Subject: a label printer for small web shops

We supply packing materials to small online sellers. Most of them print parcel labels on office printers, cut them out and tape them on. We want to offer them a desktop direct thermal label printer, so that they never buy ink. We expect to sell 50,000 a year.

It has to print the carriers' 4 x 6 inch labels (102 x 152 mm) across their whole width at 203 dots an inch, at 100 mm a second or better. Printed length must be true within 2%. It should take rolls up to 100 mm across and 40 to 110 mm wide on 25.4 mm cores, and also folded labels from a stack behind it. Every width must run centred without the user measuring anything.

People load it at a packing bench with both hands on the roll. It must open with one finger and no more than 15 N, and stay open by itself. Whatever guides the labels must stay where it is set and survive a 30 N shove. Glue and paper dust spoil feed rollers, so the user must be able to change the roller with one screwdriver.

Closed, it may be at most 200 mm wide, 260 deep and 135 high. We post it to customers, so keep it under 1.8 kg without labels. It runs from our stock adapter, 24 V and 2.5 A with a 5.5 x 2.1 mm plug, and connects by a USB type B lead. It must pass IEC 62368-1, and heat and drive must be dead whenever it is open.

The works cost has to stay under 38 euros without the adapter. The maker is a plastics moulder with a small metal shop. It can grind metal but not rubber, and it assembles by hand, so nothing may need setting with gauges.

---

**What the roll decides**

The roll is the largest thing inside, so it sets the case. In height I have 12 mm up to the floor of the roll's well, 2 of air, 100 of roll, 2 of air and 4 of cover: 120 in all. In width, a 110 roll must pass between whatever holds its core, and that leads to a case 180 wide. The well is 108 long. The print line, the motor and the tear edge go in front of it, and the length comes to 230.

A loose spindle would be the cheapest support, but the user would have to centre each roll by eye. I use two holders that slide apart. Each carries a rack, and both racks mesh with one 18-tooth pinion under the well, so the holders always move equally. Each travels 44 mm: 35 for the range of widths, 7 for the hub that enters the core, and 2 of room. Fully out, the hub ends stand 115 apart. A light spring (about 1.3 N on a 40 roll, 2.7 N on a 110) closes them.

That spring would snatch the holders shut while both hands are on the roll, and it can't guide folded stock. So the right holder has a pawl that drops into notches in the well's rim. The notches are 1.25 mm apart, which is 2.5 mm of label width. A sloping tooth would click outward over the notches at a shove, and a single square one this fine would see about 200 MPa when both guides are squeezed with 30 N each. The pawl therefore ends in a comb of seven square teeth, which hold both ways. Thrown over, it lies on the holder and the spring takes charge.

To load, the user throws the pawl over, spreads the holders and drops it. With the roll between them, it is thrown over until they have closed on the core, and dropped again at the next wider notch. A drawing in the box shows these steps.

**Opening it**

If labels had to be threaded under a fixed head, loading would be slow. I split the case so that the whole top swings up and the roll drops in. The head goes in the lid and the roller in the base. The other way round, the roller's gear would have to find its mesh at every closing. The price is that the head's leads cross the hinge, so they run down ducts in the hinge posts.

The lid opens to 100 degrees, past its balance point, and rests on the base's rim. O-rings squeezed beside the hinge posts brake it.

Labels run through the middle, so a single central catch is impossible. Two hooks sit outside the path, 137 apart, on one stamped latch. The head presses up with 26 N, 195 mm from the hinge. The hooks are about 142 from it, so they carry 26 x 195 / 142 = 36 N. They bear on an arc of 8.5 radius about the latch's pivot, so the load neither opens nor shuts them. Greased, friction is 0.15 x 36 x 8.5 = 46 Nmm. The finger acts about 18 mm from the pivot, so that costs 2.6 N. With return springs and sliding I expect about 5 N, and perhaps 10 N if the grease is gone.

A release that lifts would be more familiar. But 10 N upward at the side, about 150 mm from the line of the far feet, beats a 16 N printer whose weight acts about 60 mm from it, and that side would rise. The release therefore pulls forward, by 5.5 mm.

**Making 0.125 mm a line**

At 203 dots an inch a line is 0.125 mm. A 200-step motor driving the roller directly would need a roller 8 mm across, which leaves no room for a stiff shaft and rubber. With a 2:1 reduction there are 400 steps a turn, and a 16 mm roller gives 16π / 400 = 0.1257 mm.

A plain 17 and 34 tooth pair of module 0.8 puts the axes 20.4 apart, and the 42 mm square motor would run into the roller's trough. A pair large enough to reach a motor lower down (about 47 mm between axes) needs a 63 mm gear that stands well above the deck. A 44-tooth idler bridges the gap without changing the ratio. At 100 mm/s the motor makes about 800 steps a second, or 4 turns.

The roller's shaft is 8 mm steel. Under 26 N it bows about 0.016 mm between its bearings, where a 6 mm shaft would bow 0.05.

**Putting the heaters on the roller without gauges**

The head is screwed to a steel bracket whose two forks straddle the roller's bearings. The bracket hangs on the latch's pivot rod by slots with 0.6 mm of float either way, so the forks alone place the heater line. They leave 0.15 mm forward and 0.4 back, and the labels' drag holds the head against the forward limit. Two springs above the roller, each about 1.46 N/mm squeezed by 8.9 mm, give the 26 N, or 0.24 N per millimetre of the 108 mm print line.

One 4 mm stainless rod carries the latch, bracket and release. That saves two more rods, which suits the cost.

**Materials and making**

At this volume and price the base, lid, inner frame, head tray, holders, release and top panel are ABS mouldings. The frame is one piece with the well, roller trough, bearing seats, catches and hinge posts. A steel chassis would be stiffer but would need most of those added. The lid's hinge holes are formed half from above and half from below, so they need no slides. The holes in the frame's posts and the pawl's comb do need them. The window and the light guide round the feed key are polycarbonate.

Gears and racks meet unlike partners: brass pinion, nylon idler, acetal roller gear; acetal racks, nylon pinion. The latch, head bracket and motor plate are stamped from galvanised strip and need no plating afterwards. Silicone is moulded oversize on the roller's shaft. Since the maker can't grind rubber, it is skimmed on the lathe, running on its own journals.

The tear edge is 0.5 mm stainless strip with teeth 2 mm apart. Its two arms also hold the roller's bearings down, so two screws free the roller.

I buy the head, the motor with its pinion, switches, O-rings, clips, feet and screws.

**Order of assembly**

Window and light guide go into the top panel, which is screwed to the lid. Key board and head springs follow, then the tray with its sensor, head, latch, rod and release. The frame takes holders, racks, pinion, spring and pawl, then the lid switch, lower sensor and motor plate, then the roller and tear edge. The open lid is pinned to the frame and its leads go down the posts. The main board and power switch go into the base, everything is plugged up, and four screws join base and frame.

**Check against the brief**

- Size: met, 180 x 230 x 120 mm within 200 x 260 x 135.
- Mass: met, about 1.6 kg of the 1.8 allowed.
- Print width: met, 108 mm for a 102 mm label.
- Length: not shown yet. The gearing takes 0.5% of the 2% allowed. Each 0.1 mm on the roller's diameter takes 0.6% more, so that needs a tolerance; slip to be tested.
- Speed: to be tested. Dense lines miss it, since this adapter can't feed them at 100 mm/s. Question to the buyer, to be answered before release: may dense lines print below that?
- Rolls: met for 100 mm across; the 110 width is to be tested. A 100 mm roll hanging on its hubs clears the floor by about 1.7 mm. With the pawl down again, one end can slide 1 mm onto its hub's 25 degree cone and hang 0.5 mm lower; coarser notches would let it sink further. The spring won't lift a full roll onto the hubs; that takes a hand. With the pawl on its last notch and all play taken up, I estimate 111 mm between the hubs, so a 110 roll passes with little to spare. If it binds, the hubs must be shorter.
- Folded stock: met, 113 mm between the hinge posts.
- Centring: to be tested. The racks centre the guides, but between notches labels, on rolls too, can lie up to 1.25 mm to one side. The print line reaches (108 - 102) / 2 = 3 mm past a 102 label on either side, so it still covers the whole width. Question to the buyer, still open: may the print sit 1.25 mm off a label's middle? If not, the guides need a stepless lock.
- Opening force: 5 to 10 N expected, to be tested.
- Staying open: met at 100 degrees, as the shut lid's weight lies above the hinge's height and so balances before 90. Part way, the brake should hold from about 60 degrees; to be tested.
- A 30 N shove on one locked guide, inward or outward: the pawl's arm sees about 17 MPa and a rack tooth 39; to be tested. Squeezing both guides with 30 N each puts 60 N on the pawl. At its eye that makes 60 x 14.1 = 846 Nmm on a section of 7.85 x 4.4² / 6 = 25 mm³, or 33 MPa, where an arm 3 mm thick would yield. Each of the seven teeth takes 8.6 N at 0.6 mm from its root: 5.1 Nmm on 3.5 x 0.55² / 6 = 0.18 mm³ is 29 MPa, and the ribs between the notches see 19. If only half the teeth bear, both figures double and stay just under yield. The pawl's peg sees about 29 MPa and its screw a pull of up to 390 N, so the test must cover them too. If the user leaves the pawl thrown over, only the light spring holds the guides; a way for the closing lid to drop it must be worked out.
- Roller change: met, two screws.
- Adapter: to be tested. A quarter of the 864 dots at 0.72 W each draws 155 W for an instant. Capacitors must cover that, and dense lines must print more slowly.
- USB and plug: the base has openings for both; the sockets belong to the main board's circuit, which is still to be designed.
- Dead when open: to be tested. Only a fully home hook presses the lid switch, but the circuit that must cut heat and drive whenever it isn't pressed is still to be designed. The roller's gear is exposed while the lid is open.
- IEC 62368-1: to be tested. First the ABS needs a flame rating that suits a 60 W supply; none is chosen yet.
- No gauges: met. Forks place the head and pegs the motor plate; firmware must calibrate the label sensors.
- Cost: not costed; it must be added up against the 38 euros before release. The shared rod, the lid's slide-free hinge holes, stamped strip and lathe-trued rubber serve it.

Two more weak spots. While feeding back, the heater line can sit 0.4 mm behind the roller's centre, though nothing prints then; firmware must feed about 1 mm forward before printing again, to take up the forks' 0.55 mm and the gears' play. And if someone holds the base and pushes the open lid's edge with 60 N, twice what the hinge pins are sized for, I estimate 55 MPa on the base's rim, enough to dent it. A printer standing free tips long before that, but the rim still needs a broader landing for the lid.

design.py (build123d, millimetres) builds the pieces and their assembly, and ends with product, the parts list, where each made piece names the folder of its shop programs. Its other words: bodies: what moves as one, the first standing still; joins: how the copies of a body hold; joints: a tree, each at 0 in the pose drawn; after: joints that move first; holds_by: the pair that keeps a setting, or hand, or load; loose: taken away before the rest moves; stops: copies that meet at the end of a range; couples: gears, screws, belts and cables; followers: pushed along until they touch; springs: their two ends; cables: drawn only; order: each copy with the way it comes from, and how far; show: about six seconds of the product at work; prop: only held or worked on; limbs: a latch, tab or flap that bends as part of its piece; yearly: how many are made in a year; spec: the ratings, loads, sizes and flows of such a product; turn: leaves its place by turning; aside: pushed off its place meanwhile. Part 1 of 2:

FILE: design.py
from math import acos, cos, degrees, pi, radians, sin, tan

from build123d import *


# Case
WIDTH, LENGTH, HEIGHT, CORNER, WALL = 180, 230, 120, 19, 2.2
UNDER, RIM, DECK, LID_EDGE, LID_TOP = 2, 81, 82, 82.6, 116  # heights: base's underside and rim, frame's deck, lid
DRAFT, LID_DRAFT, PLAY = 0.6, 2, 0.3
FLOOR, SOFFIT, CEILING, PANEL_UNDER = UNDER + WALL, DECK - WALL, LID_TOP - WALL, HEIGHT - WALL
RIB, RIB_Z = 1.3, CEILING - 8
PANEL_INSET, BEVEL_W, BEVEL_H = 1.2, 3.6, 3.2
SLOT_W, SLOT_TOP, TOOTH = 112, 86.8, 2
WINDOW_D, WINDOW_LAP, WINDOW_GAP = 102, 4, 0.35
KEY_Y, KEY_W, KEY_L, KEY_LINE, KEY_NECK = -75.5, 20, 29, 2.2, 5
KEY_GAP, KEY_TRAVEL, KEY_STOP, GUIDE_LAP = 0.2, 0.3, 0.8, 3
GRIP_Y, GRIP_Z, GRIP_L, GRIP_H, GRIP_FACE = -66.5, 97, 30, 16, 86.4  # the release's opening
POCKET, POCKET_AT = (19, 15), (5.5, 0)
BOSS, PILOT, CLEAR, TOWER = 6.2, 2.3, 3.2, 10.6  # for 2.9 thread-forming screws
CASE_SCREWS, CASE_JOINT, WELL_D = [(-75.5, -42), (75.5, -42), (-74, 97), (74, 97)], 68, 13.4
PANEL_SCREWS, PANEL_JOINT = [(-72, -97), (72, -97), (-78, 87), (78, 87)], 109
FEET, FOOT_D, FOOT_H = [(-70, -92), (70, -92), (-50, 98), (50, 98)], 12, 3
VENTS, VENT_PITCH = [(-42, -64), (0, 84)], 6
BAY_W, BAY_Y, BAY_TOP = 126, 108, 52  # recess for the sockets
USB_X, JACK_X, ROCKER_X, ROCKER_Z = -25, 45, 45, 38

# Hinge
HINGE_X, HINGE_Y, HINGE_Z, LID_OPEN = 64.5, 101, 96.6, 100
POST_W, POST_Y, POST_L, POST_TOP, REAR_DECK, CHEEK = 16, 97, 20, 102, 77.5, 4.2
KNUCKLE_L, DUCT_Y, DUCT_L = 12, 90.2, 10
PIN_D, PIN_L, PIN_HEAD, PIN_HEAD_H, CHEEK_HOLE, POST_HOLE = 4, 29, 6.4, 1.5, 4.2, 4.1
PIN_GROOVE, PIN_CLIP_T, RING_CORD = 3.2, 0.6, 2
POST_GAP = POST_W + 2.4  # an O-ring on either side of the post is squeezed by a fifth, and brakes the lid
PIN_GRIP = POST_GAP + 2 * CHEEK - 0.2
CABLE_HOOKS, CABLE_Z = [(s * HINGE_X, y) for s in (-1, 1) for y in (0, 54)], 110
CHEEKS = [(s * HINGE_X + way * (POST_GAP + CHEEK) / 2, way) for s in (-1, 1) for way in (-1, 1)]

# Roll and holders
ROLL_Y, ROLL_Z, ROLL_D, CORE_D, LABEL_T, LABEL_L = 28, 64, 100, 25.4, 0.15, 82
NARROWEST, WIDEST, THRUST = 40, 110, 0.5
HUB_L, HUB_SEAT, HUB_CONE, HUB_ROOM = 7, 2, 25, 2  # the room lets the widest roll in when the holders have settled on their pawl
WELL_W, WELL_L, WELL_Z, WELL_SLOPE, FRAME_INSET = 160, 108, 12, 26, 1.3  # its sides back the holders at full travel
STEP_Y = ROLL_Y + WELL_L / 2 + WALL
REAR_STEP = [(STEP_Y, DECK), (STEP_Y + 0.1, REAR_DECK), (LENGTH, REAR_DECK), (LENGTH, DECK)]  # the lid's rear edge swings through here
HOLDER_X, HOLDER_TRAVEL, HOLDER_SCREWS = NARROWEST / 2 + THRUST, (WIDEST - NARROWEST) / 2 + HUB_L + HUB_ROOM, (4.5, 11)
HOLDER_FOOT, HOLDER_TOP, HOLDER_WING = WELL_Z + 0.15 - ROLL_Z, 28, 45
RACK_MODULE, PINION_TEETH, RACK_TEETH, RACK_T, RACK_RELIEF, RACK_TAIL, RACK_END = 1, 18, 23, 2.6, 0.8, 78, 14.3
RAIL_Y, RAIL_W, RAIL_IN, RAIL_RISE = 15.5, 6.6, 66, 1.3
PINION_T = 2.3  # leaves room under the well for its gate's stub
RACK_Z, PEG_D, COIL_Y, COIL_D, ANCHOR_X = WELL_Z - WALL - 0.2 - RACK_T, 4.6, 26, 4.5, -48
LOCK_Y, LOCK_Z, LOCK_L, LOCK_T, LOCK_HUB, LOCK_TURN, LOCK_X = 37, 23.5, 20, 4.4, 4.7, 150, RACK_END + 0.15
LOCK_PEG, LOCK_BOSS, LOCK_EYE, LOCK_ROOT, LOCK_WASHER_T = 6.2, 8, 9, 8.8, 0.8
NOTCH_PITCH, NOTCH_DEPTH, NOTCH_W, NOTCH_PLAY, NOTCH_LEDGE = 1.25, 0.8, 0.65, 0.1, 0.9
COMB = range(-3, 4)  # the pawl's teeth, counted in notches from its arm's inner face

# Platen and drive
PLATEN_Y, PLATEN_Z, PLATEN_D, PLATEN_L = -94, 75.5, 16, 112
SHAFT_D, JOURNAL_D, FLAT, SHOULDER_X, SHAFT_LEFT, SHAFT_RIGHT = 8, 5.95, 2.5, 57, -77, 66
TROUGH_X, TROUGH_L, BUSH_D, BUSH_END = 63.6, 22.4, 10, 66.4
MODULE, MOTOR_TEETH, IDLER_TEETH, GEAR_TEETH, BACKLASH = 0.8, 17, 44, 34, 0.16  # 400 steps a turn and 0.126 a line
GEAR_X, GEAR_W, GEAR_HUB, MESH_PLAY, CLIP_D, CLIP_T = -75, 5.5, 8.3, 0.15, 4, 0.7
IDLER_HUB = 8  # leaves room at the motor plate for its gate's stub
IDLER_WAY = -75  # from the platen, in degrees from +y
MOTOR_WAY = IDLER_WAY + 180 - 14 * 360 / IDLER_TEETH
IDLER = Vector(PLATEN_Y, PLATEN_Z) + Vector(MODULE * (GEAR_TEETH + IDLER_TEETH) / 2 + MESH_PLAY, 0).rotate(Axis.Z, IDLER_WAY)
MOTOR = IDLER + Vector(MODULE * (IDLER_TEETH + MOTOR_TEETH) / 2 + MESH_PLAY, 0).rotate(Axis.Z, MOTOR_WAY)
MOTOR_X, MOTOR_SIDE, MOTOR_L, MOTOR_PILOT, MOTOR_HOLES = -64.5, 42, 34, 22, [(15.5, 15.5), (-15.5, -15.5)]  # NEMA 17 face
PLATE_T, NECK_Y, PLATE_SCREWS, COLLAR_H = 2, (-77, -47), [(-75.5, -72.5), (-75.5, -58.5)], 1.3
PLATE_PEGS, PLATE_PEG = [(x, y + 7) for x, y in PLATE_SCREWS], 3
TAB_W, TAB_Z, SOCKET_TOP, WASHER_T = 24, FLOOR + 0.5, FLOOR + 7, 0.5
STUD_D, STUD_TAIL, STUD_HEAD, STUD_HEAD_H, STUD_SET, STUD_SET_H = 5, 3.5, 8, 1.8, 4.8, 0.8
BLADE_T, BLADE_TIP, BLADE_BEVEL, BLADE_SCREWS = 0.5, -114.8, 25, [(-60, -108.4), (60, -108.4)]

# Head and latch
NIP = PLATEN_Z + PLATEN_D / 2
HEAD_W, HEAD_L, HEAD_H, HEAD_Y, HEAD_SCREWS = 118, 20, 8, PLATEN_Y + 5, [(-45, -87), (45, -87)]
BRACKET_T, BRACKET_X, BRACKET_Y, BRACKET_Z, HEAD_DROP, HEAD_RISE = 1.2, 60, (-103, -72), NIP + HEAD_H, 1.1, 1.2
HEAD_SEAT = BRACKET_Z + BRACKET_T
HEAD_SPRINGS, HEAD_SPRING_D, HEAD_WIRE, HEAD_PIP = [(-30, PLATEN_Y), (30, PLATEN_Y)], 10, 0.9, (7.6, 0.7)
PIVOT_Y, PIVOT_Z, ROD_D, ROD_L, ROD_HOLE, HEAD_FLOAT = -42, 92.5, 4, 174, 4.15, 0.6
LATCH_T, LATCH_X, LATCH_Y, LATCH_Z, LATCH_TURN = 1.5, 67.6, (-48, -36), 109.5, 19
HOOK_X, HOOK_R, HOOK, HOOK_SLOT, TOE = LATCH_X + LATCH_T / 2, 8.5, 1.7, 4.6, 4.2
CATCH_Y = PIVOT_Y + HOOK - 0.2
CATCH_Z, CATCH_TOP = PIVOT_Z - (HOOK_R ** 2 - (CATCH_Y - PIVOT_Y) ** 2) ** 0.5, 86.8
LATCH_SPRINGS, LATCH_SPRING_D, LATCH_WIRE, EYE_D, EAR_Y, EAR_Z = [(-30, -39.3), (30, -39.3)], 3.5, 0.3, 2, -26.8, 92.7
RELEASE_X, RELEASE_TRAVEL = LATCH_X + LATCH_T + 0.2, 5.5
LID_SWITCH, LID_SWITCH_Z, PLUNGER_Z, PLUNGER_D, PLUNGER_RANGE = (8, 18, 5), 72.2, 75.4, 2.4, (-1.5, 1)
LID_SWITCH_Y = PIVOT_Y + TOE - 2.5 - LID_SWITCH[1] / 2
LID_SWITCH_SCREWS = [(HOOK_X, LID_SWITCH_Y - 6 * k) for k in range(2)]
TRAY_X, TRAY_Y, TRAY_Z, TRAY_JOINT, TRAY_SCREWS = 63.55, (-77, -22), 84.5, 99, [(x, y) for x in (-52.5, 52.5) for y in (-65, -28)]

# Boards
BOARD_T, BOARD_BOSS, BOARD_CORNER = 1.6, 6.2, 2
MAIN_SIZE, MAIN_Y, MAIN_Z, MAIN_HOLES = (130, 44), 83.4, FLOOR + BOARD_BOSS, [(x, y) for x in (-61, 61) for y in (-17, 18)]
MAIN_PLUGS = {"switch": (55, 10), "lid switch": (59, 3), "heaters": (28, -7), "head": (52, -5), "motor": (-32.8, 1),
              "low sensor": (-45, 4), "top sensor": (-45, 10), "key": (-45, 16)}
KEY_SIZE, KEY_Z, KEY_HOLES, SWITCH_Y, SWITCH_H = (44, 26), CEILING - BOARD_BOSS - BOARD_T, [(-17.5, 0), (17.5, 0)], 4, 5
SENSOR_SIZE, SENSOR_Y, SENSOR_HOLES, SENSOR_EYE = (36, 20), -63, [(-13.5, 0), (13.5, 0)], (10, 5)
LOW_SENSOR_Z, TOP_SENSOR_Z = SOFFIT - BOARD_BOSS - BOARD_T, TRAY_Z + WALL + BOARD_BOSS + BOARD_T

ADD, CUT, SIDES = Mode.ADD, Mode.SUBTRACT, (-1, 1)


def block(w, l, z0, z1, at=((0, 0),), r=0, draft=DRAFT, mode=ADD, on=Plane.XY):
    """Blocks of w x l at z0, which narrow toward z1 by their draft."""
    with BuildPart(mode=Mode.PRIVATE) as one:
        for z, less in (z0, 0), (z1, abs(z1 - z0) * tan(radians(draft))):
            with BuildSketch(Plane.XY.offset(z)):
                RectangleRounded(w - 2 * less, l - 2 * less, r - less) if r else Rectangle(w - 2 * less, l - 2 * less)
        loft(ruled=True)
    return add([on * Pos(*p) * one.part for p in at], mode=mode)


def post(d, z0, z1, at=((0, 0),), draft=DRAFT, mode=ADD, on=Plane.XY):
    """Round bosses or holes of diameter d at z0, which narrow toward z1 by their draft."""
    end = d / 2 - abs(z1 - z0) * tan(radians(draft))
    with BuildPart(mode=Mode.PRIVATE) as one:
        Cone(*(d / 2, end)[::1 if z1 > z0 else -1], abs(z1 - z0)) if draft else Cylinder(d / 2, abs(z1 - z0))
    return add([on * Pos(*p, (z0 + z1) / 2) * one.part for p in at], mode=mode)


def hole(d, z0, z1, at=((0, 0),), on=Plane.XY):
    post(d, z0, z1, at, 0, CUT, on)


def pair(x, y):
    return [(-x, y), (x, y)]


def shifted(points, y):
    return [(px, py + y) for px, py in points]


def profile(points):
    """A face through (x, y) or (x, y, corner radius)."""
    with BuildSketch(mode=Mode.PRIVATE) as face:
        Polygon(*(p[:2] for p in points), align=None)
        for x, y, r in (p for p in points if len(p) > 2):
            fillet(face.vertices().sort_by_distance((x, y, 0))[0], r)
    return face.sketch


def across(points, x0, x1, mode=ADD):
    """A side profile (y, z), extruded from x0 to x1."""
    extrude(Plane.YZ.offset(x0) * profile(points), x1 - x0, dir=(1, 0, 0), mode=mode)


def toothed(module, teeth):
    """A 20 degree involute wheel with one tooth along x."""
    pitch = module * teeth / 2
    base, root, tip = pitch * cos(radians(20)), pitch - 1.25 * module, pitch + module
    involute = lambda r: tan(acos(base / r)) - acos(base / r)
    half = lambda r: degrees((pi * module - BACKLASH) / 4 / pitch + involute(pitch) - involute(max(r, base)))
    with BuildSketch(mode=Mode.PRIVATE) as wheel:
        with BuildLine():
            for k in range(teeth):
                on = lambda r, side, n=k: Vector(r, 0).rotate(Axis.Z, 360 * n / teeth + side * half(r))
                for side in SIDES:
                    ThreePointArc(on(max(root, base), side), on(pitch, side), on(tip, side))
                    if root < base:
                        Line(on(root, side), on(base, side))
                Line(on(tip, -1), on(tip, 1))
                Line(on(root, 1), on(root, -1, k + 1))
        make_face()
    return wheel.sketch


def base_room(grow=0):
    """The base's inside, or with grow = WALL its outside."""
    inset = WALL - grow
    with BuildPart(mode=Mode.PRIVATE) as room:
        block(WIDTH - 2 * inset, LENGTH - 2 * inset, RIM, UNDER + inset, r=CORNER - inset)
        fillet(room.edges().group_by(Axis.Z)[0], 3.5 - inset)
        block(BAY_W + 2 * inset, 20 + 2 * inset, UNDER, BAY_TOP + inset, [(0, BAY_Y + 10)], r=2 + inset, mode=CUT)
    return room.part


def fanfold_notch():  # stays open when the lid lies on the rim beside it
    with BuildPart(mode=Mode.PRIVATE) as notch:
        block(2 * HINGE_X - POST_W, 10, RIM, REAR_DECK - 0.5, [(0, LENGTH / 2)], draft=3)
    return notch.part


def make_base():
    rear, socket = Plane.XZ.offset(-BAY_Y), [(MOTOR_X - PLATE_T / 2, MOTOR.X)]
    with BuildPart() as base:
        add(base_room(WALL))
        add([base_room(), fanfold_notch()], mode=CUT)
        with BuildSketch(Plane.XY.offset(RIM)):  # ledge for the frame
            RectangleRounded(WIDTH - WALL, LENGTH - WALL, CORNER - WALL / 2)
            with Locations((0, STEP_Y + PLAY)):
                Rectangle(WIDTH, LENGTH, align=(Align.CENTER, Align.MIN), mode=CUT)
        extrude(amount=SOFFIT - RIM, mode=CUT)
        post(WELL_D, FLOOR, CASE_JOINT, CASE_SCREWS, draft=1)  # screw wells
        post(WELL_D - 2 * WALL, UNDER, CASE_JOINT - WALL, CASE_SCREWS, draft=1, mode=CUT)
        hole(CLEAR, UNDER, CASE_JOINT, CASE_SCREWS)
        post(BOSS, FLOOR, MAIN_Z, shifted(MAIN_HOLES, MAIN_Y))
        hole(PILOT, FLOOR - 0.8, MAIN_Z, shifted(MAIN_HOLES, MAIN_Y))
        block(PLATE_T + 5, TAB_W + 5.2, FLOOR, SOCKET_TOP, socket)  # steadies the motor plate's tab
        block(PLATE_T + 0.9, TAB_W + 1.1, SOCKET_TOP, FLOOR, socket, mode=CUT)
        block(PLATE_T + 3.2, TAB_W + 3.4, SOCKET_TOP, SOCKET_TOP - 2.2, socket, draft=30, mode=CUT)
        hole(FOOT_D + 0.6, UNDER, FOOT_H, FEET)
        block(2.4, 26, UNDER, FLOOR, [(x + VENT_PITCH * k, y) for x, y in VENTS for k in range(-2, 3)], r=1, mode=CUT)
        block(13.4, 12.4, -2, 3, [(USB_X, MAIN_Z + BOARD_T + 5.5)], mode=CUT, on=rear)  # USB type B
        block(10.4, 12.4, -2, 3, [(JACK_X, MAIN_Z + BOARD_T + 5.5)], mode=CUT, on=rear)  # 5.5 x 2.1 barrel jack
        block(19.3, 13, -2, 3, [(ROCKER_X, ROCKER_Z)], mode=CUT, on=rear)  # 19 x 13 rocker switch
    return base.part


def well(grow=0):
    """The room for the roll, or with grow = WALL the outside of its walls."""
    low, half, flat = WELL_Z - grow, WELL_L / 2 + grow, WELL_L / 2 - WELL_SLOPE + grow * tan(radians(22.5))
    knee = low + half - flat
    with BuildPart(mode=Mode.PRIVATE) as room:
        side = [(half, DECK), (half - 0.6, knee, 12 + grow), (flat + 0.6, low, 12 + grow)]
        across([(ROLL_Y + y, *rest) for y, *rest in side] + [(ROLL_Y - y, *rest) for y, *rest in side[::-1]], -WIDTH / 2, WIDTH / 2)
        block(WELL_W + 2 * grow, 2 * LENGTH, DECK, 0, mode=Mode.INTERSECT)
    return room.part


def trough(grow=0):
    with BuildPart(mode=Mode.PRIVATE) as room:
        block(2 * (TROUGH_X + grow), TROUGH_L + 2 * grow, DECK, PLATEN_Z - PLATEN_D / 2 - 2 - grow, [(0, PLATEN_Y)])
        fillet(room.edges().filter_by(Axis.X).group_by(Axis.Z)[0], 4 + grow)
    return room.part


def saddle(play):
    """The side profile of a platen bearing where it sits in the frame."""
    r = BUSH_D / 2 + play
    return [(PLATEN_Y - r - 0.1, DECK), (PLATEN_Y - r, PLATEN_Z - r, 4.5), (PLATEN_Y + r, PLATEN_Z - r, 4.5), (PLATEN_Y + r + 0.1, DECK)]


def post_hollows():
    """Each hinge post has a duct for the cables, open at the front, and behind a wall the knuckle for the pin."""
    with BuildPart(mode=Mode.PRIVATE) as hollows:
        block(POST_W - 2 * WALL + 0.2, DUCT_L, POST_TOP, REAR_DECK - WALL, pair(HINGE_X, DUCT_Y), r=1)
        block(POST_W - 2 * WALL, KNUCKLE_L - 2 * WALL, POST_TOP, REAR_DECK, pair(HINGE_X, HINGE_Y), r=1)
    return hollows.part


def catch_hollows():
    with BuildPart(mode=Mode.PRIVATE) as hollows:
        block(HOOK_SLOT, 3.6, SOFFIT, CATCH_Z, pair(HOOK_X, CATCH_Y - 1.7))
    return hollows.part

def make_frame():
    skirt, low, steps = WALL + PLAY, 70, range(COMB[0], int(HOLDER_TRAVEL / NOTCH_PITCH) + COMB[-1] + 1)
    sensor = shifted(SENSOR_HOLES, SENSOR_Y)
    with BuildPart() as frame:
        block(WIDTH - 2 * FRAME_INSET, LENGTH - 2 * FRAME_INSET, DECK, SOFFIT, r=CORNER - FRAME_INSET, draft=0)
        block(WIDTH - 2 * skirt, LENGTH - 2 * skirt, SOFFIT, low, r=CORNER - skirt)
        across(REAR_STEP, -WIDTH, WIDTH, CUT)
        with BuildPart(mode=CUT):
            block(WIDTH - 2 * skirt - 3.8, LENGTH - 2 * skirt - 3.8, low, SOFFIT, r=CORNER - skirt - 1.9)
            block(2 * WIDTH, 60, SOFFIT, REAR_DECK - WALL, [(0, STEP_Y - WALL + 30)], mode=CUT)
        add([well(WALL), trough(WALL)])
        block(1.6, 60, SOFFIT, low, pair(58, -55))  # ribs from the trough to the well
        block(HOOK_SLOT + 3.2, 6, DECK, CATCH_TOP, pair(HOOK_X, CATCH_Y - 3))  # greased catches
        post(PEG_D, SOFFIT, LID_SWITCH_Z + LID_SWITCH[2], LID_SWITCH_SCREWS)
        post(PLATE_PEG, SOFFIT, SOFFIT - PLATE_T - 0.5, PLATE_PEGS)  # locate the motor plate
        post(BOSS, SOFFIT, CASE_JOINT, CASE_SCREWS[:2])
        post(BOSS, REAR_DECK - WALL, CASE_JOINT, CASE_SCREWS[2:])
        post(BOSS, SOFFIT, low + 2, BLADE_SCREWS)
        post(BOSS, SOFFIT, SOFFIT - BOARD_BOSS, sensor)
        block(POST_W, POST_L, REAR_DECK, POST_TOP, pair(HINGE_X, POST_Y))  # hinge posts
        block(1.6, 28, REAR_DECK - WALL, low, [p for s in SIDES for p in pair(HINGE_X + s * (POST_W - 1.6) / 2, POST_Y)])  # ribs tie them to well, skirt and screws
        block(29.6, 1.6, REAR_DECK - WALL, low, pair(HINGE_X + 7.2, POST_Y))
        post(PEG_D, WELL_Z - WALL, RACK_Z - 0.2, [(0, ROLL_Y)], draft=0)
        post(3, WELL_Z - 1, FLOOR + PLAY, [(ANCHOR_X, ROLL_Y + COIL_Y)])  # takes the holder spring's hook
        block(1.4, 54, DECK, NIP - 0.4, [(x, -55) for x in range(-49, 50, 14)])  # ribs under the labels
        block(HOLDER_TRAVEL + 11, 2 * NOTCH_LEDGE, REAR_DECK, DECK, [(HOLDER_X + LOCK_X + HOLDER_TRAVEL / 2, STEP_Y)])  # widens the rim for the notches
        add([well(), trough(), post_hollows(), catch_hollows()], mode=CUT)
        with BuildSketch(Plane.XZ.offset(-STEP_Y - 1)):  # square notches for the width lock
            with Locations([(HOLDER_X + LOCK_X + k * NOTCH_PITCH, DECK) for k in steps]):
                Polygon((0, 0), (0, -NOTCH_DEPTH), (NOTCH_W, -NOTCH_DEPTH), (NOTCH_W, 0), align=None)
        extrude(amount=WALL + 2, mode=CUT)
        hole(POST_HOLE, -WIDTH / 2, WIDTH / 2, [(HINGE_Y, HINGE_Z)], on=Plane.YZ)
        across(saddle(0.05), -BUSH_END - PLAY, BUSH_END + PLAY, CUT)
        block(12, 29, DECK, SOFFIT, [(GEAR_X + 3, PLATEN_Y)], r=2, mode=CUT)  # opening for the gear
        block(HOOK_SLOT, 11.6, SOFFIT, DECK, pair(HOOK_X, CATCH_Y + 5.7), mode=CUT)  # hook slots
        block(*SENSOR_EYE, DECK, SOFFIT, [(0, SENSOR_Y)], r=1.5, mode=CUT)
        first, last = HOLDER_X - RAIL_IN - 0.1, HOLDER_X + HOLDER_TRAVEL + RACK_END
        block(last - first, RAIL_W + 0.4, WELL_Z, WELL_Z - WALL, [(s * (first + last) / 2, ROLL_Y + s * RAIL_Y) for s in SIDES], draft=0, mode=CUT)
        post(PILOT + 0.05, CASE_JOINT, SOFFIT, CASE_SCREWS[:2], mode=CUT)
        hole(PILOT, CASE_JOINT, CASE_JOINT + 8.4, CASE_SCREWS[2:])
        hole(PILOT, low + 2, DECK, BLADE_SCREWS)
        hole(PILOT, SOFFIT - BOARD_BOSS, SOFFIT + 0.8, sensor)
        hole(1.7, RACK_Z - 1, WELL_Z, [(0, ROLL_Y)])
        hole(1.7, LID_SWITCH_Z, DECK, LID_SWITCH_SCREWS)
        hole(3.3, SOFFIT, DECK, PLATE_SCREWS)
    return frame.part


def lid_room(grow=0):
    """The lid's inside, or with grow = WALL its outside."""
    inset = WALL - grow
    with BuildPart(mode=Mode.PRIVATE) as room:
        block(WIDTH - 2 * inset, LENGTH - 2 * inset, LID_EDGE, LID_TOP - inset, r=CORNER - inset, draft=LID_DRAFT)
    return room.part

def lid_notches():
    with BuildPart(mode=Mode.PRIVATE) as notches:
        block(SLOT_W, 60, LID_EDGE, SLOT_TOP, [(0, 20 - LENGTH / 2 - 40)], draft=3)  # label exit
        across([(HINGE_Y + 5, LID_EDGE), (LENGTH, LID_EDGE), (LENGTH, 85), (HINGE_Y + 10, 85)], -WIDTH, WIDTH)  # slot for folded stock
        block(POST_GAP, 60, LID_EDGE, HINGE_Z + 10.5, pair(HINGE_X, HINGE_Y + 30))  # room for the hinge posts
    return notches.part


def cheek_slots(up):
    """Half of each hinge cheek is open upward and half downward, so that the pin's hole needs no slide."""
    with BuildPart(mode=Mode.PRIVATE) as slots:
        for x, way in CHEEKS:
            end, middle = LID_TOP if up > 0 else HINGE_Z - 7, x + up * way * 1.6
            more = 2 * abs(end - HINGE_Z) * tan(radians(DRAFT))
            block(3.3 + more, CHEEK_HOLE + 0.1 + more, end, HINGE_Z, [(middle, HINGE_Y)])
            post(CHEEK_HOLE, middle - 1.6, middle + 1.6, [(HINGE_Y, HINGE_Z)], draft=0, on=Plane.YZ)
    return slots.part


def hook_windows():
    """The cable hooks are hollowed from above, and open toward the lid's sides."""
    with BuildPart(mode=Mode.PRIVATE) as windows:
        block(7.4, 7, LID_TOP, CABLE_Z - 2.2, CABLE_HOOKS)
        block(7.4, 7, LID_TOP, CABLE_Z + 1.2, [(1.05 * x, y) for x, y in CABLE_HOOKS])
    return windows.part


def grip_opening():
    """The bevelled opening for the release."""
    side = Plane.YZ.offset(WIDTH / 2 - (GRIP_Z - LID_EDGE) * tan(radians(LID_DRAFT)))
    with BuildPart(mode=Mode.PRIVATE) as opening:
        block(GRIP_L, GRIP_H, 1, -3, [(GRIP_Y, GRIP_Z)], r=1.5, on=side)
        block(GRIP_L + 4.4, GRIP_H + 4.4, 1, -1.4, [(GRIP_Y, GRIP_Z)], r=3.7, draft=45, on=side)
    return opening.part


def make_lid():
    (x, y), guide = TRAY_SCREWS[-1], RELEASE_X - PLAY - RIB / 2
    stop = PIVOT_Y + Vector(LATCH_Y[0] - PIVOT_Y, LATCH_Z + LATCH_T - PIVOT_Z).rotate(Axis.Z, LATCH_TURN).X - RIB / 2
    with BuildPart() as lid:
        add(lid_room(WALL))
        add(lid_room(), mode=CUT)
        with BuildPart():  # hinge cheeks, and ribs that carry the head springs and the tray
            block(CHEEK, 22, CEILING, HINGE_Z - 6, [(cheek, HINGE_Y + 5) for cheek, _ in CHEEKS])
            block(RIB, LENGTH / 2, CEILING, RIB_Z, pair(x, stop - LENGTH / 4) + pair(guide, stop - LENGTH / 4))  # the last guides the release
            block(2 * guide + RIB, RIB, CEILING, RIB_Z, [(0, PLATEN_Y - 7), (0, stop)])  # the second stops the latch
            block(WIDTH, RIB, CEILING, TRAY_JOINT + 0.5, [(0, y)])
            add(lid_room(WALL / 2), mode=Mode.INTERSECT)
        post(BOSS, CEILING, TRAY_JOINT, TRAY_SCREWS)
        post(BOSS, CEILING, KEY_Z + BOARD_T, shifted(KEY_HOLES, KEY_Y))
        post(TOWER + 0.6, CEILING, PANEL_JOINT - WALL, PANEL_SCREWS)
        post(HEAD_PIP[0], CEILING, BRACKET_Z + BRACKET_T + HEAD_PIP[1] + HEAD_RISE, HEAD_SPRINGS)  # spring pegs
        block(10.4, 5, CEILING, CABLE_Z - 4, CABLE_HOOKS)
        add(lid_notches(), mode=CUT)
        hole(WINDOW_D, CEILING, LID_TOP, [(0, ROLL_Y)])
        block(WIDEST + 8, 36, CEILING, LID_TOP, [(0, ROLL_Y)], r=4, mode=CUT)
        block(KEY_W + 1, KEY_L + 1, CEILING, LID_TOP, [(0, KEY_Y)], r=3, mode=CUT)
        post(TOWER + 0.8 - 2 * WALL, LID_TOP, PANEL_JOINT, PANEL_SCREWS, mode=CUT)
        post(4, LID_TOP, BRACKET_Z + 5.4, HEAD_SPRINGS, mode=CUT)
        hole(CLEAR, PANEL_JOINT - WALL, PANEL_JOINT, PANEL_SCREWS)
        hole(PILOT, TRAY_JOINT, TRAY_JOINT + 8, TRAY_SCREWS)
        post(3.4, LID_TOP, TRAY_JOINT + 9.5, TRAY_SCREWS, mode=CUT)
        hole(PILOT, KEY_Z, LID_TOP, shifted(KEY_HOLES, KEY_Y))
        add([cheek_slots(1), cheek_slots(-1), hook_windows()], mode=CUT)
        add(grip_opening(), mode=CUT)
    return lid.part


def key_outline(grow):
    """The light's line round the key, broken at the front."""
    with BuildSketch(mode=Mode.PRIVATE) as line:
        RectangleRounded(KEY_W + 2 * grow, KEY_L + 2 * grow, 2.5 + grow)
        RectangleRounded(KEY_W - 2 * (KEY_LINE + grow), KEY_L - 2 * (KEY_LINE + grow), 0.8, mode=CUT)
        with Locations((0, -KEY_L / 2)):
            Rectangle(KEY_NECK - 2 * grow, 8, mode=CUT)
        fillet(line.vertices().filter_by_position(Axis.X, -KEY_NECK / 2, KEY_NECK / 2), 0.6 + grow)
    return line.sketch


def make_top_panel():
    w, l, r = WIDTH - 2 * PANEL_INSET, LENGTH - 2 * PANEL_INSET, CORNER - PANEL_INSET
    with BuildPart() as panel:
        block(w, l, LID_TOP, HEIGHT - BEVEL_H, r=r, draft=0)
        block(w, l, HEIGHT - BEVEL_H, HEIGHT, r=r, draft=degrees(acos(BEVEL_H / Vector(BEVEL_W, BEVEL_H).length)))
        block(w - 4.6, l - 4.6, LID_TOP, PANEL_UNDER, r=r - 2.3, draft=45, mode=CUT)
        post(BOSS, PANEL_UNDER, PANEL_JOINT, PANEL_SCREWS)
        hole(PILOT, PANEL_JOINT, PANEL_UNDER, PANEL_SCREWS)
        post(2.6, PANEL_UNDER, KEY_Z + BOARD_T + SWITCH_H + KEY_GAP, [(0, KEY_Y + SWITCH_Y)])  # presses the switch
        hole(WINDOW_D, PANEL_UNDER, HEIGHT, [(0, ROLL_Y)])
        post(WINDOW_D + 1.6, HEIGHT, HEIGHT - 0.8, [(0, ROLL_Y)], draft=45, mode=CUT)
        extrude(Pos(0, KEY_Y, PANEL_UNDER) * key_outline(0.2), WALL, mode=CUT)
        block(KEY_NECK + 2, 4, PANEL_UNDER, PANEL_UNDER + 0.8, [(0, KEY_Y - KEY_L / 2 + 1.5)], draft=0, mode=CUT)  # the key's hinge
        with BuildSketch(Plane.XY.offset(HEIGHT)):  # feed sign, sunk in the key
            with Locations((0, KEY_Y + 1)):
                Rectangle(9, 14)
                Rectangle(7, 12, mode=CUT)
                with GridLocations(1, 3, 1, 3):
                    Rectangle(4.4, 1)
        extrude(amount=-0.2, mode=CUT)
    return panel.part


def make_window():
    r, edge, flange = WINDOW_D / 2 - WINDOW_GAP, HEIGHT - 0.8 - LID_TOP, PANEL_UNDER - LID_TOP
    with BuildPart() as window:
        with BuildSketch(Plane.XZ):
            with BuildLine():
                Polyline((r, edge), (r, flange), (r + WINDOW_LAP, flange), (r + WINDOW_LAP, 0), (r - 1.5, 0), (r - 2.5, edge - 2))
                TangentArc((0, edge - 1.2), (r - 2.5, edge - 2), tangent=(1, 0))
                Line((0, edge - 1.2), (0, edge + 0.8))
                TangentArc((0, edge + 0.8), (r, edge), tangent=(1, 0))
            make_face()
        revolve()
    return window.part


def make_light_guide():
    with BuildPart() as guide:
        with BuildSketch():  # flange
            RectangleRounded(KEY_W + 2 * GUIDE_LAP, KEY_L + 2 * GUIDE_LAP, 4)
            RectangleRounded(KEY_W - 2 * KEY_LINE, KEY_L - 2 * KEY_LINE, 0.8, mode=CUT)
        extrude(amount=PANEL_UNDER - LID_TOP)
        extrude(Pos(Z=PANEL_UNDER - LID_TOP) * key_outline(0), WALL)
        block(5, 9, 0, PANEL_UNDER - LID_TOP - KEY_STOP, pair(KEY_W / 2 - KEY_LINE, SWITCH_Y - 1), r=1, draft=0)  # stop the key's edges, so that it can't twist
    return guide.part


def make_release():
    """A finger pocket, which is pulled forward: it slides on the pivot rod and under the lid's roof, greased. z points out of the lid's side."""
    deep, top, front, rear = GRIP_FACE - RELEASE_X, CEILING - PLAY - GRIP_Z, -GRIP_L / 2 - 2, LATCH_Y[1] - GRIP_Y + 6.5
    (w, h), middle, slot = POCKET, [POCKET_AT], [(PIVOT_Y + RELEASE_TRAVEL / 2 - GRIP_Y, PIVOT_Z - GRIP_Z)]
    with BuildPart() as release:
        block(rear - front, top + 10.5, deep, deep - 2, [((front + rear) / 2, (top - 10.5) / 2)], r=1, draft=0)
        block(w + 4, h + 4, deep - 2, 0, middle, r=3)
        block(rear - front - 2, 2, deep - 2, 0, [((front + rear) / 2, top - 1)])  # rail
        block(4, 3.2, deep - 2, -7, [(LATCH_Y[1] - GRIP_Y + 2 - deep * tan(radians(DRAFT)), top - 1.6)])  # pushes the latch
        block(RELEASE_TRAVEL + 8.4, 8.4, deep - 2, 0, slot, r=4)
        block(w, h, deep, 2, middle, r=1.2, mode=CUT)
        block(RELEASE_TRAVEL + ROD_D, ROD_HOLE, 0, deep, slot, r=ROD_D / 2, draft=-DRAFT, mode=CUT)  # its ends are the stops
    return release.part


def ear_windows():
    with BuildPart(mode=Mode.PRIVATE) as windows:
        block(6.4, 6, TRAY_Z, EAR_Z - 2, [(x, EAR_Y) for x, _ in LATCH_SPRINGS])
    return windows.part


def make_head_tray():
    top, (front, rear) = TRAY_Z + WALL, TRAY_Y
    sensor = shifted(SENSOR_HOLES, SENSOR_Y)
    with BuildPart() as tray:
        with BuildSketch(Plane.XY.offset(TRAY_Z)):
            half = [(BRACKET_X - 1.5, front), (BRACKET_X - 1.5, -55), (TRAY_X, -55), (TRAY_X, rear)]
            Polygon(*half, *((-x, y) for x, y in half[::-1]), align=None)
        extrude(amount=WALL)
        fillet(tray.edges().filter_by(Axis.X).group_by(Axis.Z)[0].sort_by(Axis.Y)[-1], 2)  # the labels run under this edge
        block(2 * BRACKET_X - 3, 2, top, BRACKET_Z - HEAD_DROP, [(0, front + 1)])  # the head bracket lands here
        block(2 * BRACKET_X - 3, 2, top, EAR_Z, [(0, rear - 1)])
        block(WALL, 20, top, PIVOT_Z + 5, pair(TRAY_X - WALL / 2, PIVOT_Y - 3))
        for s in SIDES:
            post(ROD_D + 4, s * (TRAY_X - 1), s * (LATCH_X - 0.2), [(PIVOT_Y, PIVOT_Z)], on=Plane.YZ)
        block(1.6, rear - front - 2, top, PIVOT_Z - 2.6, [p for x in (TRAY_SCREWS[-1][0], BRACKET_X - 2.5) for p in pair(x, (front + rear) / 2)])
        block(6, 6.4, EAR_Z - 2, EAR_Z, [(x, EAR_Y + 0.6) for x, _ in LATCH_SPRINGS], r=1, draft=0)  # ears for the latch springs
        add(ear_windows(), mode=CUT)
        hole(EYE_D, TRAY_Z, EAR_Z, [(x, EAR_Y) for x, _ in LATCH_SPRINGS])
        post(TOWER + 0.6, top, TRAY_JOINT, TRAY_SCREWS)
        post(BOSS, top, top + BOARD_BOSS, sensor)
        post(TOWER + 0.8 - 2 * WALL, TRAY_Z, TRAY_JOINT - WALL, TRAY_SCREWS, mode=CUT)
        hole(CLEAR, TRAY_Z, TRAY_JOINT, TRAY_SCREWS)
        hole(PILOT, top - 0.8, top + BOARD_BOSS, sensor)
        hole(ROD_HOLE, -LATCH_X, LATCH_X, [(PIVOT_Y, PIVOT_Z)], on=Plane.YZ)
        block(*SENSOR_EYE, TRAY_Z, top, [(0, SENSOR_Y)], r=1.5, mode=CUT)
    return tray.part


def channel(t, x, ys, z, flange):
    """A strip whose underside is at z, with both ends bent down at a radius of t into flanges, whose inner faces are at x."""
    with BuildPart(mode=Mode.PRIVATE) as strip:
        across([(ys[0], z), (ys[1], z), (ys[1], z + t), (ys[0], z + t)], 0, x - t)
        with BuildSketch(Plane.XZ.offset(-ys[0])):
            with Locations((x - t, z - t)):
                Circle(2 * t)
                Circle(t, mode=CUT)
                Rectangle(2 * t, 2 * t, align=Align.MIN, mode=Mode.INTERSECT)
        extrude(amount=ys[0] - ys[1])
        across(flange, x, x + t)
        mirror(about=Plane.YZ)
    add(strip.part)


FORK = PLATEN_Y - BUSH_D / 2 - 0.4, PLATEN_Y + BUSH_D / 2 + 0.15  # the labels' drag draws its rear prong against the bearing
BRACKET_FLANGE = [
    (BRACKET_Y[1], BRACKET_Z - BRACKET_T), (BRACKET_Y[0], BRACKET_Z - BRACKET_T), (BRACKET_Y[0], PLATEN_Z - 3.5, 0.8),
    (FORK[0] - 1.2, PLATEN_Z - 3.5, 0.8), (FORK[0], PLATEN_Z - 0.3), (FORK[0], PLATEN_Z + 7, 4),
    (FORK[1], PLATEN_Z + 7, 4), (FORK[1], PLATEN_Z - 0.3), (FORK[1] + 1.2, PLATEN_Z - 3.5, 0.6),
    (PLATEN_Y + 8.4, PLATEN_Z - 3.5, 0.6), (PLATEN_Y + 8.4, DECK + 1.4, 1), (-61, DECK + 1.4, 2), (-56, PIVOT_Z - 4.8, 2),
    (PIVOT_Y + 5, PIVOT_Z - 4.8, 4), (PIVOT_Y + 5, PIVOT_Z + 4.8, 4), (-60, PIVOT_Z + 4.8, 3), (-67, BRACKET_Z - BRACKET_T, 2)]
# The hook bears on an arc about the rod, so its load neither opens nor shuts it; its toe reaches the lid switch only when it is home.
HOOK_TIP = CATCH_Y - HOOK - PIVOT_Y
LATCH_FLANGE = [(LATCH_Y[1], LATCH_Z - LATCH_T), (LATCH_Y[0], LATCH_Z - LATCH_T)] + [(PIVOT_Y + y, PIVOT_Z + z, *r) for y, z, *r in (
    (-4.6, -4.6, 4), (3.2, -4.6, 0.8), (3.2, 2 * tan(radians(16)) - HOOK_R, 0.6), (1.2, -HOOK_R, HOOK_R), (HOOK_TIP, -HOOK_R), (HOOK_TIP, -HOOK_R - 0.8, 0.8),
    (TOE, -15, 1), (TOE, -18.5, 0.8), (TOE + 3, -18.5, 0.8), (8, -5, 4), (LATCH_Y[1] - PIVOT_Y, 4, 4))]
BRACKET_NOTCH = [(-22, BRACKET_Y[1]), (-22, -86, 2), (22, -86, 2), (22, BRACKET_Y[1])]  # for the head's plug

def make_head_bracket():
    with BuildPart() as bracket:
        channel(BRACKET_T, BRACKET_X, BRACKET_Y, BRACKET_Z, BRACKET_FLANGE)
        extrude(Pos(Z=BRACKET_Z) * profile(BRACKET_NOTCH), BRACKET_T, dir=(0, 0, 1), mode=CUT)
        post(HEAD_PIP[0], HEAD_SEAT, HEAD_SEAT + HEAD_PIP[1], HEAD_SPRINGS, draft=0)  # half-sheared spring seats
        hole(HEAD_PIP[0], BRACKET_Z, BRACKET_Z + HEAD_PIP[1], HEAD_SPRINGS)
        hole(CLEAR, BRACKET_Z, BRACKET_Z + BRACKET_T, HEAD_SCREWS)
        with BuildSketch(Plane.YZ):  # it floats on the rod, so the forks alone place the heater line
            with Locations((PIVOT_Y, PIVOT_Z)):
                SlotCenterToCenter(2 * HEAD_FLOAT, ROD_HOLE)
        extrude(amount=WIDTH / 2, both=True, mode=CUT)
    return bracket.part


def make_latch():
    with BuildPart() as latch:
        channel(LATCH_T, LATCH_X, LATCH_Y, LATCH_Z, LATCH_FLANGE)
        hole(EYE_D, LATCH_Z, LATCH_Z + LATCH_T, LATCH_SPRINGS)
        hole(ROD_HOLE, -WIDTH / 2, WIDTH / 2, [(PIVOT_Y, PIVOT_Z)], on=Plane.YZ)
    return latch.part


PLATE_TOP, PLATE_EDGE = SOFFIT - 2 * PLATE_T, -81
PLATE_WEB = [(NECK_Y[1], PLATE_TOP), (NECK_Y[0], PLATE_TOP), (NECK_Y[0], 60, 3), (IDLER.X - 7, IDLER.Y + 6, 4), (IDLER.X - 7, IDLER.Y - 6, 4),
             (MOTOR.X - 21, MOTOR.Y - 21, 4), (MOTOR.X - TAB_W / 2, MOTOR.Y - 21, 2), (MOTOR.X - TAB_W / 2, TAB_Z, 3), (MOTOR.X + TAB_W / 2, TAB_Z, 3),
             (MOTOR.X + TAB_W / 2, MOTOR.Y - 21, 2), (MOTOR.X + 21, MOTOR.Y - 21, 4), (MOTOR.X + 21, MOTOR.Y + 21, 4), (NECK_Y[1], MOTOR.Y + 21, 2)]
MOTOR_SCREWS = [(MOTOR.X + y, MOTOR.Y + z) for y, z in MOTOR_HOLES]


def make_motor_plate():
    bend = MOTOR_X - 2 * PLATE_T
    with BuildPart() as plate:
        across(PLATE_WEB, MOTOR_X - PLATE_T, MOTOR_X)
        with BuildSketch(Plane.XZ.offset(-NECK_Y[0])):
            with Locations((bend, PLATE_TOP)):
                Circle(2 * PLATE_T)
                Circle(PLATE_T, mode=CUT)
                Rectangle(2 * PLATE_T, 2 * PLATE_T, align=Align.MIN, mode=Mode.INTERSECT)
        extrude(amount=NECK_Y[0] - NECK_Y[1])
        with BuildSketch(Plane.XY.offset(SOFFIT - PLATE_T)):
            add(profile([(bend, NECK_Y[0]), (bend, NECK_Y[1]), (PLATE_EDGE, NECK_Y[1], 2), (PLATE_EDGE, NECK_Y[0], 2)]))
        extrude(amount=PLATE_T)
        post(3 + PLATE_T, SOFFIT - PLATE_T, SOFFIT - PLATE_T - COLLAR_H, PLATE_SCREWS, draft=0)
        hole(3, PLATE_TOP, SOFFIT, PLATE_SCREWS)  # M3
        hole(PLATE_PEG + 0.1, PLATE_TOP, SOFFIT, PLATE_PEGS)
        hole(MOTOR_PILOT + 0.1, bend, MOTOR_X, [(MOTOR.X, MOTOR.Y)], on=Plane.YZ)  # NEMA 17
        hole(CLEAR, bend, MOTOR_X, MOTOR_SCREWS, on=Plane.YZ)
        hole(STUD_TAIL + 0.05, bend, MOTOR_X, [(IDLER.X, IDLER.Y)], on=Plane.YZ)
    return plate.part


BLADE_FRONT, BLADE_BACK, BLADE_LIP = BLADE_TIP + 1, PLATEN_Y - TROUGH_L / 2, PLATEN_Y - 5.1
BLADE_HALF = [(SLOT_W / 2 - 0.3, BLADE_FRONT), (SLOT_W / 2 - 0.3, -112, 0.4), (BUSH_END - 0.4, -112, 2), (BUSH_END - 0.4, PLATEN_Y + 3, 1),
              (TROUGH_X - 0.2, PLATEN_Y + 3, 1), (TROUGH_X - 0.2, BLADE_BACK, 0.4), (SHOULDER_X, BLADE_BACK, 0.4), (SHOULDER_X, BLADE_LIP, 1)]
BLADE_TEETH = [(x + dx, y) for x in range(1 - SLOT_W // 2, SLOT_W // 2, TOOTH) for dx, y in ((-0.15, BLADE_TIP), (0.15, BLADE_TIP), (TOOTH / 2, BLADE_FRONT))][:-1]
BLADE = BLADE_TEETH + BLADE_HALF + [(-x, *rest) for x, *rest in BLADE_HALF[::-1]]


def make_tear_bar():
    """The toothed edge. Its rear lip takes the labels over from the platen, and its two arms keep the bearings down."""
    with BuildPart() as bar:
        extrude(profile(BLADE), BLADE_T)
        hole(CLEAR, 0, BLADE_T, BLADE_SCREWS)
        across([(BLADE_TIP - 1, 0.1 - tan(radians(BLADE_BEVEL))), (BLADE_TIP + 2, 0.1 + 2 * tan(radians(BLADE_BEVEL))), (BLADE_TIP - 1, 2)], -SLOT_W, SLOT_W, CUT)
    return bar.part


CLIP_X, FLAT_END = GEAR_X - CLIP_T - 0.1, GEAR_X + GEAR_HUB


def make_platen_shaft():
    with BuildPart() as shaft:
        post(JOURNAL_D, SHAFT_LEFT, SHAFT_RIGHT, draft=0)
        post(SHAFT_D, -SHOULDER_X, SHOULDER_X, draft=0)
        ends = shaft.edges().filter_by(GeomType.CIRCLE).sort_by(Axis.Z)
        chamfer([ends[0], ends[-1]], 0.3)
        with BuildSketch(Plane.XY.offset(CLIP_X)):  # groove for a DIN 6799 clip
            Circle(SHAFT_D / 2)
            Circle(CLIP_D / 2, mode=CUT)
        extrude(amount=CLIP_T + 0.05, mode=CUT)
        block(10, 4, SHAFT_LEFT, FLAT_END, [(0, FLAT + 2)], draft=0, mode=CUT)
    return shaft.part


def make_platen_rubber(stock=0):  # trued on its shaft's journals
    with BuildPart() as rubber:
        Cylinder(PLATEN_D / 2 + stock, PLATEN_L)
        chamfer(rubber.edges().filter_by(GeomType.CIRCLE), 1.2 + stock)
        Hole(SHAFT_D / 2)
    return rubber.part


def make_platen_bearing():
    with BuildPart() as bush:
        post(BUSH_D, TROUGH_X - 0.2, SHOULDER_X + 0.2, [(0, 0)], on=Plane.YZ)
        block(5, 3.6, TROUGH_X - 0.2, TROUGH_X - 1.8, [(0, -BUSH_D / 2 - 0.5)], r=0.5, on=Plane.YZ)  # thrust tongue, out of the fork's way
        across([(y - PLATEN_Y, z - PLATEN_Z, *r) for y, z, *r in saddle(0)], TROUGH_X - 0.2, BUSH_END - 0.2)
        hole(JOURNAL_D + 0.15, 0, BUSH_END, on=Plane.YZ)
    return bush.part

def spur(teeth, hub, length):
    """A moulded wheel: rim, web in the middle, and a hub that is longer on one side."""
    rim = MODULE * (teeth - 2.5) - 4.4
    extrude(toothed(MODULE, teeth), GEAR_W)
    post(rim, 0, GEAR_W / 2 - 1, draft=3, mode=CUT)
    post(rim, GEAR_W, GEAR_W / 2 + 1, draft=3, mode=CUT)
    post(hub, GEAR_W / 2, 0)
    post(hub, GEAR_W / 2, length)


def make_platen_gear():
    with BuildPart() as gear:
        spur(GEAR_TEETH, 10, GEAR_HUB)
        with BuildSketch():
            Circle(JOURNAL_D / 2 + 0.025)
            with Locations((0, FLAT + 2.025)):
                Rectangle(10, 4, mode=CUT)
        extrude(amount=GEAR_HUB, mode=CUT)
    return gear.part


def make_idler():
    with BuildPart() as idler:
        spur(IDLER_TEETH, 9, IDLER_HUB)
        hole(STUD_D + 0.15, 0, IDLER_HUB)
    return idler.part


STUD_L = MOTOR_X - PLATE_T - GEAR_X + 0.2


def make_idler_stud(set_over=True):
    with BuildPart() as stud:
        post(STUD_HEAD, -STUD_HEAD_H, 0, draft=0)
        post(STUD_D, 0, STUD_L, draft=0)
        post(STUD_TAIL, STUD_L, STUD_L + PLATE_T, draft=0)
        d = STUD_SET if set_over else STUD_TAIL
        post(d, STUD_L + PLATE_T, STUD_L + PLATE_T + STUD_SET_H * (STUD_SET / d) ** 2, draft=0)
    return stud.part


def make_hinge_pin():
    with BuildPart() as pin:
        post(PIN_HEAD, -PIN_HEAD_H, 0, draft=0)
        post(PIN_D, 0, PIN_L, draft=0)
        chamfer(pin.edges().sort_by(Axis.Z)[-1], 0.4)
        add(Pos(Z=PIN_GRIP) * coil(PIN_HEAD, (PIN_HEAD - PIN_GROOVE) / 2, PIN_CLIP_T + 0.05), mode=CUT)  # groove for a DIN 6799 clip
    return pin.part


def make_pivot_rod():
    with BuildPart() as rod:
        Cylinder(ROD_D / 2, ROD_L)
    return rod.part


def holder_outline(inset):
    half = [(22, HOLDER_FOOT - 0.3, 4), (HOLDER_WING, 8, 20), (HOLDER_WING, HOLDER_TOP, 6)]
    with BuildSketch(mode=Mode.PRIVATE) as outline:
        add(profile(half + [(-y, *rest) for y, *rest in half[::-1]]))
        offset(amount=-inset)
    return outline.sketch


def make_roll_holder():
    """x = 0 is the face that guides the labels' edge. The hub suits a 25.4 core, and its cone leads the core onto its seat."""
    lock = [(LOCK_Y, LOCK_Z)]
    with BuildPart() as holder:
        add(Plane.YZ * extrude(holder_outline(0), RACK_END, taper=1, mode=Mode.PRIVATE))
        add(Plane.YZ.offset(RACK_END) * Rot(Y=180) * extrude(holder_outline(2), RACK_END - WALL, taper=1, mode=Mode.PRIVATE), mode=CUT)
        block(BOSS, 10, WALL, RACK_END, [(RAIL_Y, HOLDER_FOOT + 5)], on=Plane.YZ)
        split(bisect_by=Plane.XY.offset(HOLDER_FOOT))  # a square sole, so that it stands upright
        post(CORE_D + 8, 0, -THRUST, draft=45, on=Plane.YZ)  # only this ring touches the roll
        post(CORE_D - 0.3, 0, -HUB_SEAT, on=Plane.YZ)
        post(CORE_D - 0.4, -HUB_SEAT, -HUB_L, draft=HUB_CONE, on=Plane.YZ)
        chamfer(holder.edges().sort_by(Axis.X)[0], 1)
        post(CORE_D - 1.6, WALL, 2 - HUB_L, draft=HUB_CONE + 3, mode=CUT, on=Plane.YZ)
        post(LOCK_BOSS, WALL, RACK_END, lock, on=Plane.YZ)
        post(LOCK_PEG, RACK_END, RACK_END + LOCK_HUB + PLAY, lock, on=Plane.YZ)
        post(1.8, RACK_END + LOCK_HUB + PLAY, RACK_END - 3, lock, mode=CUT, on=Plane.YZ)
        post(3.2, 0, RACK_END - 4.5, lock, mode=CUT, on=Plane.YZ)
        hole(PILOT, HOLDER_FOOT, HOLDER_FOOT + 9, [(x, RAIL_Y) for x in HOLDER_SCREWS])
    return holder.part


def make_width_lock():
    """A pawl on the right holder. Down, its comb holds the holders both ways, to load a roll or guide labels; thrown over, it lies on the holder."""
    tip, tooth = DECK - NOTCH_DEPTH - ROLL_Z - LOCK_Z, LOCK_L - 3.5
    root = tip + NOTCH_DEPTH + 0.2
    with BuildPart() as lock:
        across([(0, -LOCK_ROOT / 2), (tooth, -2.5, 0.6), (tooth, root), (LOCK_L, root), (LOCK_L, 2.5), (0, LOCK_ROOT / 2)], 0, LOCK_T)
        across([(tooth, root), (LOCK_L, root), (LOCK_L, 1.5), (tooth, 1.5)], COMB[0] * NOTCH_PITCH, 1)  # carries the comb's inner teeth
        for k in COMB:
            across([(tooth, tip), (LOCK_L, tip), (LOCK_L, root + 0.5), (tooth, root + 0.5)],
                   k * NOTCH_PITCH + NOTCH_PLAY / 2, k * NOTCH_PITCH + NOTCH_W - NOTCH_PLAY / 2)
        post(LOCK_EYE, 0, LOCK_HUB, on=Plane.YZ)
        block(6.7, 2, 0, -11, [(LOCK_L - 3.65, 1.5)], on=Plane.YZ)  # thumb tab, which reaches past the comb
        hole(LOCK_PEG + 0.2, 0, LOCK_HUB, on=Plane.YZ)
    return lock.part


def make_rack():
    """x = 0 lies under the holder's face, y = 0 on the pinion's axis. It runs greased, and bears only at its two ends, so that the holder can't cock."""
    pitch, line, top, web = pi * RACK_MODULE, RACK_MODULE * PINION_TEETH / 2, WELL_Z - RACK_Z, RACK_T - RACK_RELIEF
    flank = lambda y: (pitch - BACKLASH) / 4 + (y - line) * tan(radians(20))
    tip, root, back, free = line - RACK_MODULE, line + 1.25 * RACK_MODULE, RAIL_Y + 7, 2 * HOLDER_X - 2
    teeth = [(-HOLDER_X + k * pitch + s * flank(y), y) for k in range(7 - RACK_TEETH, 7) for s, y in ((-1, root), (-1, tip), (1, tip), (1, root))]
    ear = [(RACK_END, root), (RACK_END, COIL_Y + 3, 2), (RACK_END - 7, COIL_Y + 3, 2), (RACK_END - 7, back), (-RACK_TAIL, back), (-RACK_TAIL, root)]
    with BuildPart() as rack:
        extrude(profile(teeth + ear), web)
        for x, l in (RACK_END / 2, RACK_END), (3 - RACK_TAIL, 6):  # pads
            block(l, back - root, web, RACK_T, [(x, (back + root) / 2)], draft=0)
        block(RAIL_IN + RACK_END, RAIL_W, web, top - 0.2, [((RACK_END - RAIL_IN) / 2, RAIL_Y)], draft=0)
        block(RACK_END, RAIL_W, web, ROLL_Z + HOLDER_FOOT - RACK_Z, [(RACK_END / 2, RAIL_Y)], draft=0)  # the holder's seat
        block(free - PLAY, RAIL_W, top - 0.2, top + RAIL_RISE, [(-(free + PLAY) / 2, RAIL_Y)], draft=0)
        block(RACK_TAIL + RACK_END, 1.9, 0, FLOOR + 0.5 - RACK_Z, [((RACK_END - RACK_TAIL) / 2, RAIL_Y + 4.2 * s) for s in SIDES])  # keels
        block(RAIL_IN - 3.6, RAIL_W - 3.8, top + RAIL_RISE, web, [(-RAIL_IN / 2, RAIL_Y)], r=1, mode=CUT)
        hole(CLEAR - 0.1, 0, top + 1, [(x, RAIL_Y) for x in HOLDER_SCREWS])
        hole(EYE_D, 0, RACK_T, [(RACK_END - 4.4, COIL_Y)])  # takes the spring's hook
    return rack.part


def make_rack_pinion():
    with BuildPart() as pinion:
        extrude(toothed(RACK_MODULE, PINION_TEETH), PINION_T)
        hole(PEG_D + 0.2, 0, PINION_T)
    return pinion.part


def coil(d, wire, length):
    with BuildPart() as spring:
        post(d, 0, length, draft=0)
        hole(d - 2 * wire, 0, length)
    return spring.part


LATCH_EYE, TRAY_EYE = Vector(0, LATCH_SPRINGS[0][1], LATCH_Z), Vector(0, EAR_Y, EAR_Z)
LATCH_PULL = (TRAY_EYE - LATCH_EYE).normalized()
LATCH_ENDS = LATCH_EYE + 1.3 * LATCH_PULL, TRAY_EYE - 1.3 * LATCH_PULL
LATCH_SPRING_L = (LATCH_ENDS[1] - LATCH_ENDS[0]).length
COIL_ENDS, COIL_WIRE = (ANCHOR_X + 1.5, HOLDER_X + RACK_END - 7), 0.4
COIL_Z = WELL_Z - WALL - 0.3 - COIL_D / 2


def make_head_spring():
    return coil(HEAD_SPRING_D, HEAD_WIRE, CEILING - HEAD_SEAT)
